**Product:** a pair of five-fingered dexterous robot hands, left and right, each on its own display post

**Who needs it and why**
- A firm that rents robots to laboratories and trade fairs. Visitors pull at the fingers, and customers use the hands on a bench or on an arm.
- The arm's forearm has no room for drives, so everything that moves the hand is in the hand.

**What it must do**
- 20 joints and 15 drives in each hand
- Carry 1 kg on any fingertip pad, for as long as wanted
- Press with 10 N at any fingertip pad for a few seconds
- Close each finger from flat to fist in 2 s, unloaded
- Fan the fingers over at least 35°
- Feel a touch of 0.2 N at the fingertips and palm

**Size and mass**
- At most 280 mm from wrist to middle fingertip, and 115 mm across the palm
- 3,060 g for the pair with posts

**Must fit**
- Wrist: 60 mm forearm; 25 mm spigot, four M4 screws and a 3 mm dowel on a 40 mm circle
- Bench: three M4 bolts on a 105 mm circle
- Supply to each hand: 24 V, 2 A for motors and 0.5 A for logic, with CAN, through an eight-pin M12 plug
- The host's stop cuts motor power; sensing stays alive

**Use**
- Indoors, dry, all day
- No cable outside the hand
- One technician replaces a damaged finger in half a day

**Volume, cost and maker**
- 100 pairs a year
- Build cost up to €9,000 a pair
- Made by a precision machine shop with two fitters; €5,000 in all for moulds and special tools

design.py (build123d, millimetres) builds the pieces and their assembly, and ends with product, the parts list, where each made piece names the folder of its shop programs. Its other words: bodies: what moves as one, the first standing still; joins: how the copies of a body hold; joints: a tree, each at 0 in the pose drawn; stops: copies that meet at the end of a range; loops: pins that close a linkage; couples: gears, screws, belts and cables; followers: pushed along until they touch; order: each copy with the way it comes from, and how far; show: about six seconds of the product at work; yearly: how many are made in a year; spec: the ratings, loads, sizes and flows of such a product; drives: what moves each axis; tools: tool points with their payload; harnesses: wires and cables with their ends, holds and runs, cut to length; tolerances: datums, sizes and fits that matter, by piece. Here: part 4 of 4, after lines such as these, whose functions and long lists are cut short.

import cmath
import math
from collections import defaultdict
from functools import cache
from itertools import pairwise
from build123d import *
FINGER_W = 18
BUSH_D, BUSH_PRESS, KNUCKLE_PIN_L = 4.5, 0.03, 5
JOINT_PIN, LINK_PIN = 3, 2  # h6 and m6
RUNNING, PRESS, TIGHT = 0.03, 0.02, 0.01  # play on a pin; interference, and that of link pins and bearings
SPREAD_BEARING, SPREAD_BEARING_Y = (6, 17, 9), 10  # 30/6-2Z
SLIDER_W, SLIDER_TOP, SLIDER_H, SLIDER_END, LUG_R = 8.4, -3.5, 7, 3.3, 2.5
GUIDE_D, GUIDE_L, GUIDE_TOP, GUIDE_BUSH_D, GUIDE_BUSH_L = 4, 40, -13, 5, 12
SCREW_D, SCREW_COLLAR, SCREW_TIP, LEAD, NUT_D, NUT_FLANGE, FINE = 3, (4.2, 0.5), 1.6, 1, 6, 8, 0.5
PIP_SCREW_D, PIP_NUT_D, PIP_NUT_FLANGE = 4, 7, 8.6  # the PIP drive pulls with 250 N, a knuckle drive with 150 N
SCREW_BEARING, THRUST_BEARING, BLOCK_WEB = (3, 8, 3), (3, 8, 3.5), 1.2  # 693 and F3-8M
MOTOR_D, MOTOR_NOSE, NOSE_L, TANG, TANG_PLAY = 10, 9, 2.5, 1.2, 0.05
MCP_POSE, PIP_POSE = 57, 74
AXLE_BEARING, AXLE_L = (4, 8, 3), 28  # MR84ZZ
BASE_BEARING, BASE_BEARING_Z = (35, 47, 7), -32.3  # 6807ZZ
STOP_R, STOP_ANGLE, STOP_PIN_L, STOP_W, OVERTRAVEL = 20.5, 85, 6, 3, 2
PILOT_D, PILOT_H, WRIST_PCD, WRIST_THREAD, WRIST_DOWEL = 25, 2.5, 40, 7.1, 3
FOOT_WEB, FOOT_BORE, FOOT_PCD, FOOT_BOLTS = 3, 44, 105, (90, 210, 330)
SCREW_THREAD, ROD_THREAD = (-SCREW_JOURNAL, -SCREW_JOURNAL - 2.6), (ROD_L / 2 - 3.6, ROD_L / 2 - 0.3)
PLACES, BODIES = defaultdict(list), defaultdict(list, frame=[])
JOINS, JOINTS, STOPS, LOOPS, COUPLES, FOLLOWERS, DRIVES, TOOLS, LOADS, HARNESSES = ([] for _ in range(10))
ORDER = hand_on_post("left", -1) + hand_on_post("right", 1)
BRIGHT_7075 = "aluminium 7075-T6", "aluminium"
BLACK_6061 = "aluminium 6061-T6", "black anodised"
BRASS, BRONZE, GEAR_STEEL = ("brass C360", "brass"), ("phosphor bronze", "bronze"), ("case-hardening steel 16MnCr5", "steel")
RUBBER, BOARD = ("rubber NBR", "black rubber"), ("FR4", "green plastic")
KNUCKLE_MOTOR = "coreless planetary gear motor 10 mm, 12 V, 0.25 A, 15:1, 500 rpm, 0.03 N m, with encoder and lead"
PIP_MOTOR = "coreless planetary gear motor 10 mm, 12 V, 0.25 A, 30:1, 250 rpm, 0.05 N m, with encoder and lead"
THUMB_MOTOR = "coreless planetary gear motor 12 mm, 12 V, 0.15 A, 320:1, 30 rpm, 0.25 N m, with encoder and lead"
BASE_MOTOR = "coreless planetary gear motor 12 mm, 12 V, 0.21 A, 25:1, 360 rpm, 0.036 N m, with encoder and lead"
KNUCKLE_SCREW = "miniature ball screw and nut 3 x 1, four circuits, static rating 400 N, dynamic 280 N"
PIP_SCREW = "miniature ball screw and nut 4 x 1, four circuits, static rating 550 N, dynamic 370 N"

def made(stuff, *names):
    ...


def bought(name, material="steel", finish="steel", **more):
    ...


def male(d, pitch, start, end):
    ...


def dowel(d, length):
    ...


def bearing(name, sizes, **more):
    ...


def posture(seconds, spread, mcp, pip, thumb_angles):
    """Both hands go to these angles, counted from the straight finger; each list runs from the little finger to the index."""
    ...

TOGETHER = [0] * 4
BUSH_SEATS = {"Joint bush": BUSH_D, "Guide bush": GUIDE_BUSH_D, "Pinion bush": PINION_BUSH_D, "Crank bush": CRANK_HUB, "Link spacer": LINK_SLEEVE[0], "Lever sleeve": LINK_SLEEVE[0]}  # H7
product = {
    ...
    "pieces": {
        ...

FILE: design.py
        **made(BOARD, "Left driver board", "Right driver board", "Wrist board"),
        **made(BLACK_6061, "Post", "Post cap", "Foot"),
        **made(BRASS, "Axle spacer"),
        **made(BRIGHT_7075, "PIP slider"),
        "Joint pin": dowel(JOINT_PIN, FINGER_W),
        "Knuckle pin": dowel(JOINT_PIN, KNUCKLE_PIN_L),
        "Stop pin": dowel(LINK_PIN, STOP_PIN_L),
        "Lever pin": dowel(LINK_PIN, FINGER_W),
        "Anchor pin": dowel(LINK_PIN, 14),
        "Crank pin": dowel(LINK_PIN, 7),
        "Gear pin": dowel(LINK_PIN, 5),
        "Slider pin": dowel(LINK_PIN, 8),
        "Guide": dowel(GUIDE_D, GUIDE_L),
        "Thumb axle": dowel(AXLE_BEARING[0], AXLE_L),
        "Wrist dowel": dowel(WRIST_DOWEL, 10),
        "Thrust bearing shaft washer": bearing("grooved thrust ball bearing F3-8M", THRUST_BEARING),
        "Thrust bearing housing washer": bearing("grooved thrust ball bearing F3-8M", THRUST_BEARING),
        "Screw bearing inner ring": bearing("open ball bearing 693, greased", SCREW_BEARING),
        "Screw bearing outer ring": bearing("open ball bearing 693, greased", SCREW_BEARING),
        "Spread bearing inner ring": bearing("double-row angular contact ball bearing 30/6-2Z", SPREAD_BEARING, grams=3),
        "Spread bearing outer ring": bearing("double-row angular contact ball bearing 30/6-2Z", SPREAD_BEARING, grams=7),
        "Axle bearing inner ring": bearing("ball bearing MR84ZZ", AXLE_BEARING),
        "Axle bearing outer ring": bearing("ball bearing MR84ZZ", AXLE_BEARING),
        "Flanged bearing inner ring": bearing("flanged ball bearing MF84ZZ", AXLE_BEARING),
        "Flanged bearing outer ring": bearing("flanged ball bearing MF84ZZ", AXLE_BEARING),
        "Base bearing inner ring": bearing("thin-section ball bearing 6807ZZ", BASE_BEARING, grams=10),
        "Base bearing outer ring": bearing("thin-section ball bearing 6807ZZ", BASE_BEARING, grams=19),
        "Sunk screw M2x5": {"bought": "ISO10642 M2x5"},
        "Sunk screw M2x6": {"bought": "ISO10642 M2x6"},
        "Sunk screw M2x8": {"bought": "ISO10642 M2x8"},
        "Sunk screw M2.5x8": {"bought": "ISO10642 M2.5x8"},
        "Sunk screw M2.5x12": {"bought": "ISO10642 M2.5x12"},
        "Sunk screw M3x8": {"bought": "ISO10642 M3x8"},
        "Sunk screw M3x10": {"bought": "ISO10642 M3x10"},
        "Sunk screw M3x16": {"bought": "ISO10642 M3x16"},
        "Button screw M2.5x5": {"bought": "ISO7380 M2.5x5"},
        "Washer M2.5": {"bought": "ISO7089 M2.5"},
        "Cap screw M1.6x10": {"bought": "ISO4762 M1.6x10"},
        "Cap screw M2x6": {"bought": "ISO4762 M2x6"},
        "Cap screw M2x8": {"bought": "ISO4762 M2x8"},
        "Cap screw M4x16": {"bought": "ISO4762 M4x16"},
        "Circlip": bought("retaining ring for a 6 mm shaft", "spring steel", "blackened steel", flexible=True),
        "Knuckle motor": bought(KNUCKLE_MOTOR, grams=17, threads=male(MOTOR_NOSE, FINE, 0, NOSE_L)),
        "Knuckle motor shaft": bought(KNUCKLE_MOTOR, grams=0.35),
        "PIP motor": bought(PIP_MOTOR, grams=18, threads=male(MOTOR_NOSE, FINE, 0, NOSE_L)),
        "PIP motor shaft": bought(PIP_MOTOR, grams=0.35),
        "Thumb motor": bought(THUMB_MOTOR, grams=17),
        "Thumb motor shaft": bought(THUMB_MOTOR, grams=0.45),
        "Base motor": bought(BASE_MOTOR, grams=17, threads=male(MOTOR_NOSE, FINE, 0, NOSE_L)),
        "Base motor shaft": bought(BASE_MOTOR, grams=0.45),
        "Ball screw": bought(KNUCKLE_SCREW, threads=male(2, 0.4, *SCREW_THREAD)),
        "Short ball screw": bought(PIP_SCREW, threads=male(2, 0.4, *SCREW_THREAD)),
        "Ball nut": bought(KNUCKLE_SCREW, threads=male(NUT_D, FINE, 0, SLIDER_H)),
        "PIP ball nut": bought(PIP_SCREW, threads=male(PIP_NUT_D, FINE, 0, SLIDER_H)),
        "Rod end": bought("miniature high-angle rod end M2, male, bore 2", threads=male(2, 0.4, *ROD_THREAD)),
        "Rod end ball": bought("miniature high-angle rod end M2, male, bore 2", finish="chrome"),
        "Cross rod end": bought("miniature high-angle rod end M2, male, bore 3", threads=male(2, 0.4, *ROD_THREAD)),
        "Cross rod end ball": bought("miniature high-angle rod end M2, male, bore 3", finish="chrome"),
        "Spread magnet": bought("neodymium disc magnet 2.5 x 1, magnetised across", finish="nickel"),
        "Board spacer": bought("aluminium spacer M2 x 3, outside 4", "aluminium", "aluminium"),
        "Warning label": bought("printed self-adhesive label 50 x 25, warning of dropped loads", "polyimide", "#e8b800 plastic"),
        "Tip touch array": bought("tactile sensor array 10 x 17, 12 cells, 0.1 to 25 N, I2C, 3.3 V, with lead", "polyimide", "#c8781e plastic", grams=0.3),
        "Palm touch array": bought("tactile sensor array 24 x 18, 30 cells, 0.1 to 25 N, I2C, 3.3 V, with lead", "polyimide", "#c8781e plastic", grams=0.8),
        "Panel plug": bought("M12 A-coded panel plug, 8 pins, 30 V, 2 A, M12 x 1 mount, with leads", "brass", "nickel", grams=12, threads=male(12, 1, 0, -7)),
    },
    "bodies": BODIES,
    "joins": JOINS,  # every thread, also of motors, ball nuts, couplings and rod ends, has threadlocker, which isn't listed
    "joints": JOINTS,  # ranges are each joint's own; the controllers keep the digits off each other and the palm
    "stops": STOPS,
    "loops": LOOPS,
    "couples": COUPLES,
    "followers": FOLLOWERS,
    "drives": DRIVES,
    "tools": TOOLS,
    "harnesses": HARNESSES,
    "order": ORDER,
    "tolerances": {name: {"features": [{"at": [(d + PRESS) / 2, 0, 1], "size": "js7"}]} for name, d in BUSH_SEATS.items()},
    "show": [
        posture(1.8, TOGETHER, [0] * 4, [0] * 4, (140, -50, 0)),
        posture(0.9, [-22, -8, 6, 20], [0] * 4, [0] * 4, (160, -50, 0)),
        posture(1.4, TOGETHER, [0] * 4, [0] * 4, (125, -10, 0)),
        posture(1.5, TOGETHER, [5, 10, 20, 63], [5, 10, 15, 5], (89, 48, 24)),
        posture(1.5, TOGETHER, [25] * 4, [45] * 4, (115, -15, 65)),
        posture(1.2, TOGETHER, [MCP_POSE] * 4, [PIP_POSE] * 4, None),
    ],
    "spec": {
        "grams": 3060,
        "volts": 24,
        "loads": LOADS,
        "mates": [["Wrist flange-1", f"PCD {WRIST_PCD}"], ["Foot-1", f"PCD {FOOT_PCD}"]],
    },
}
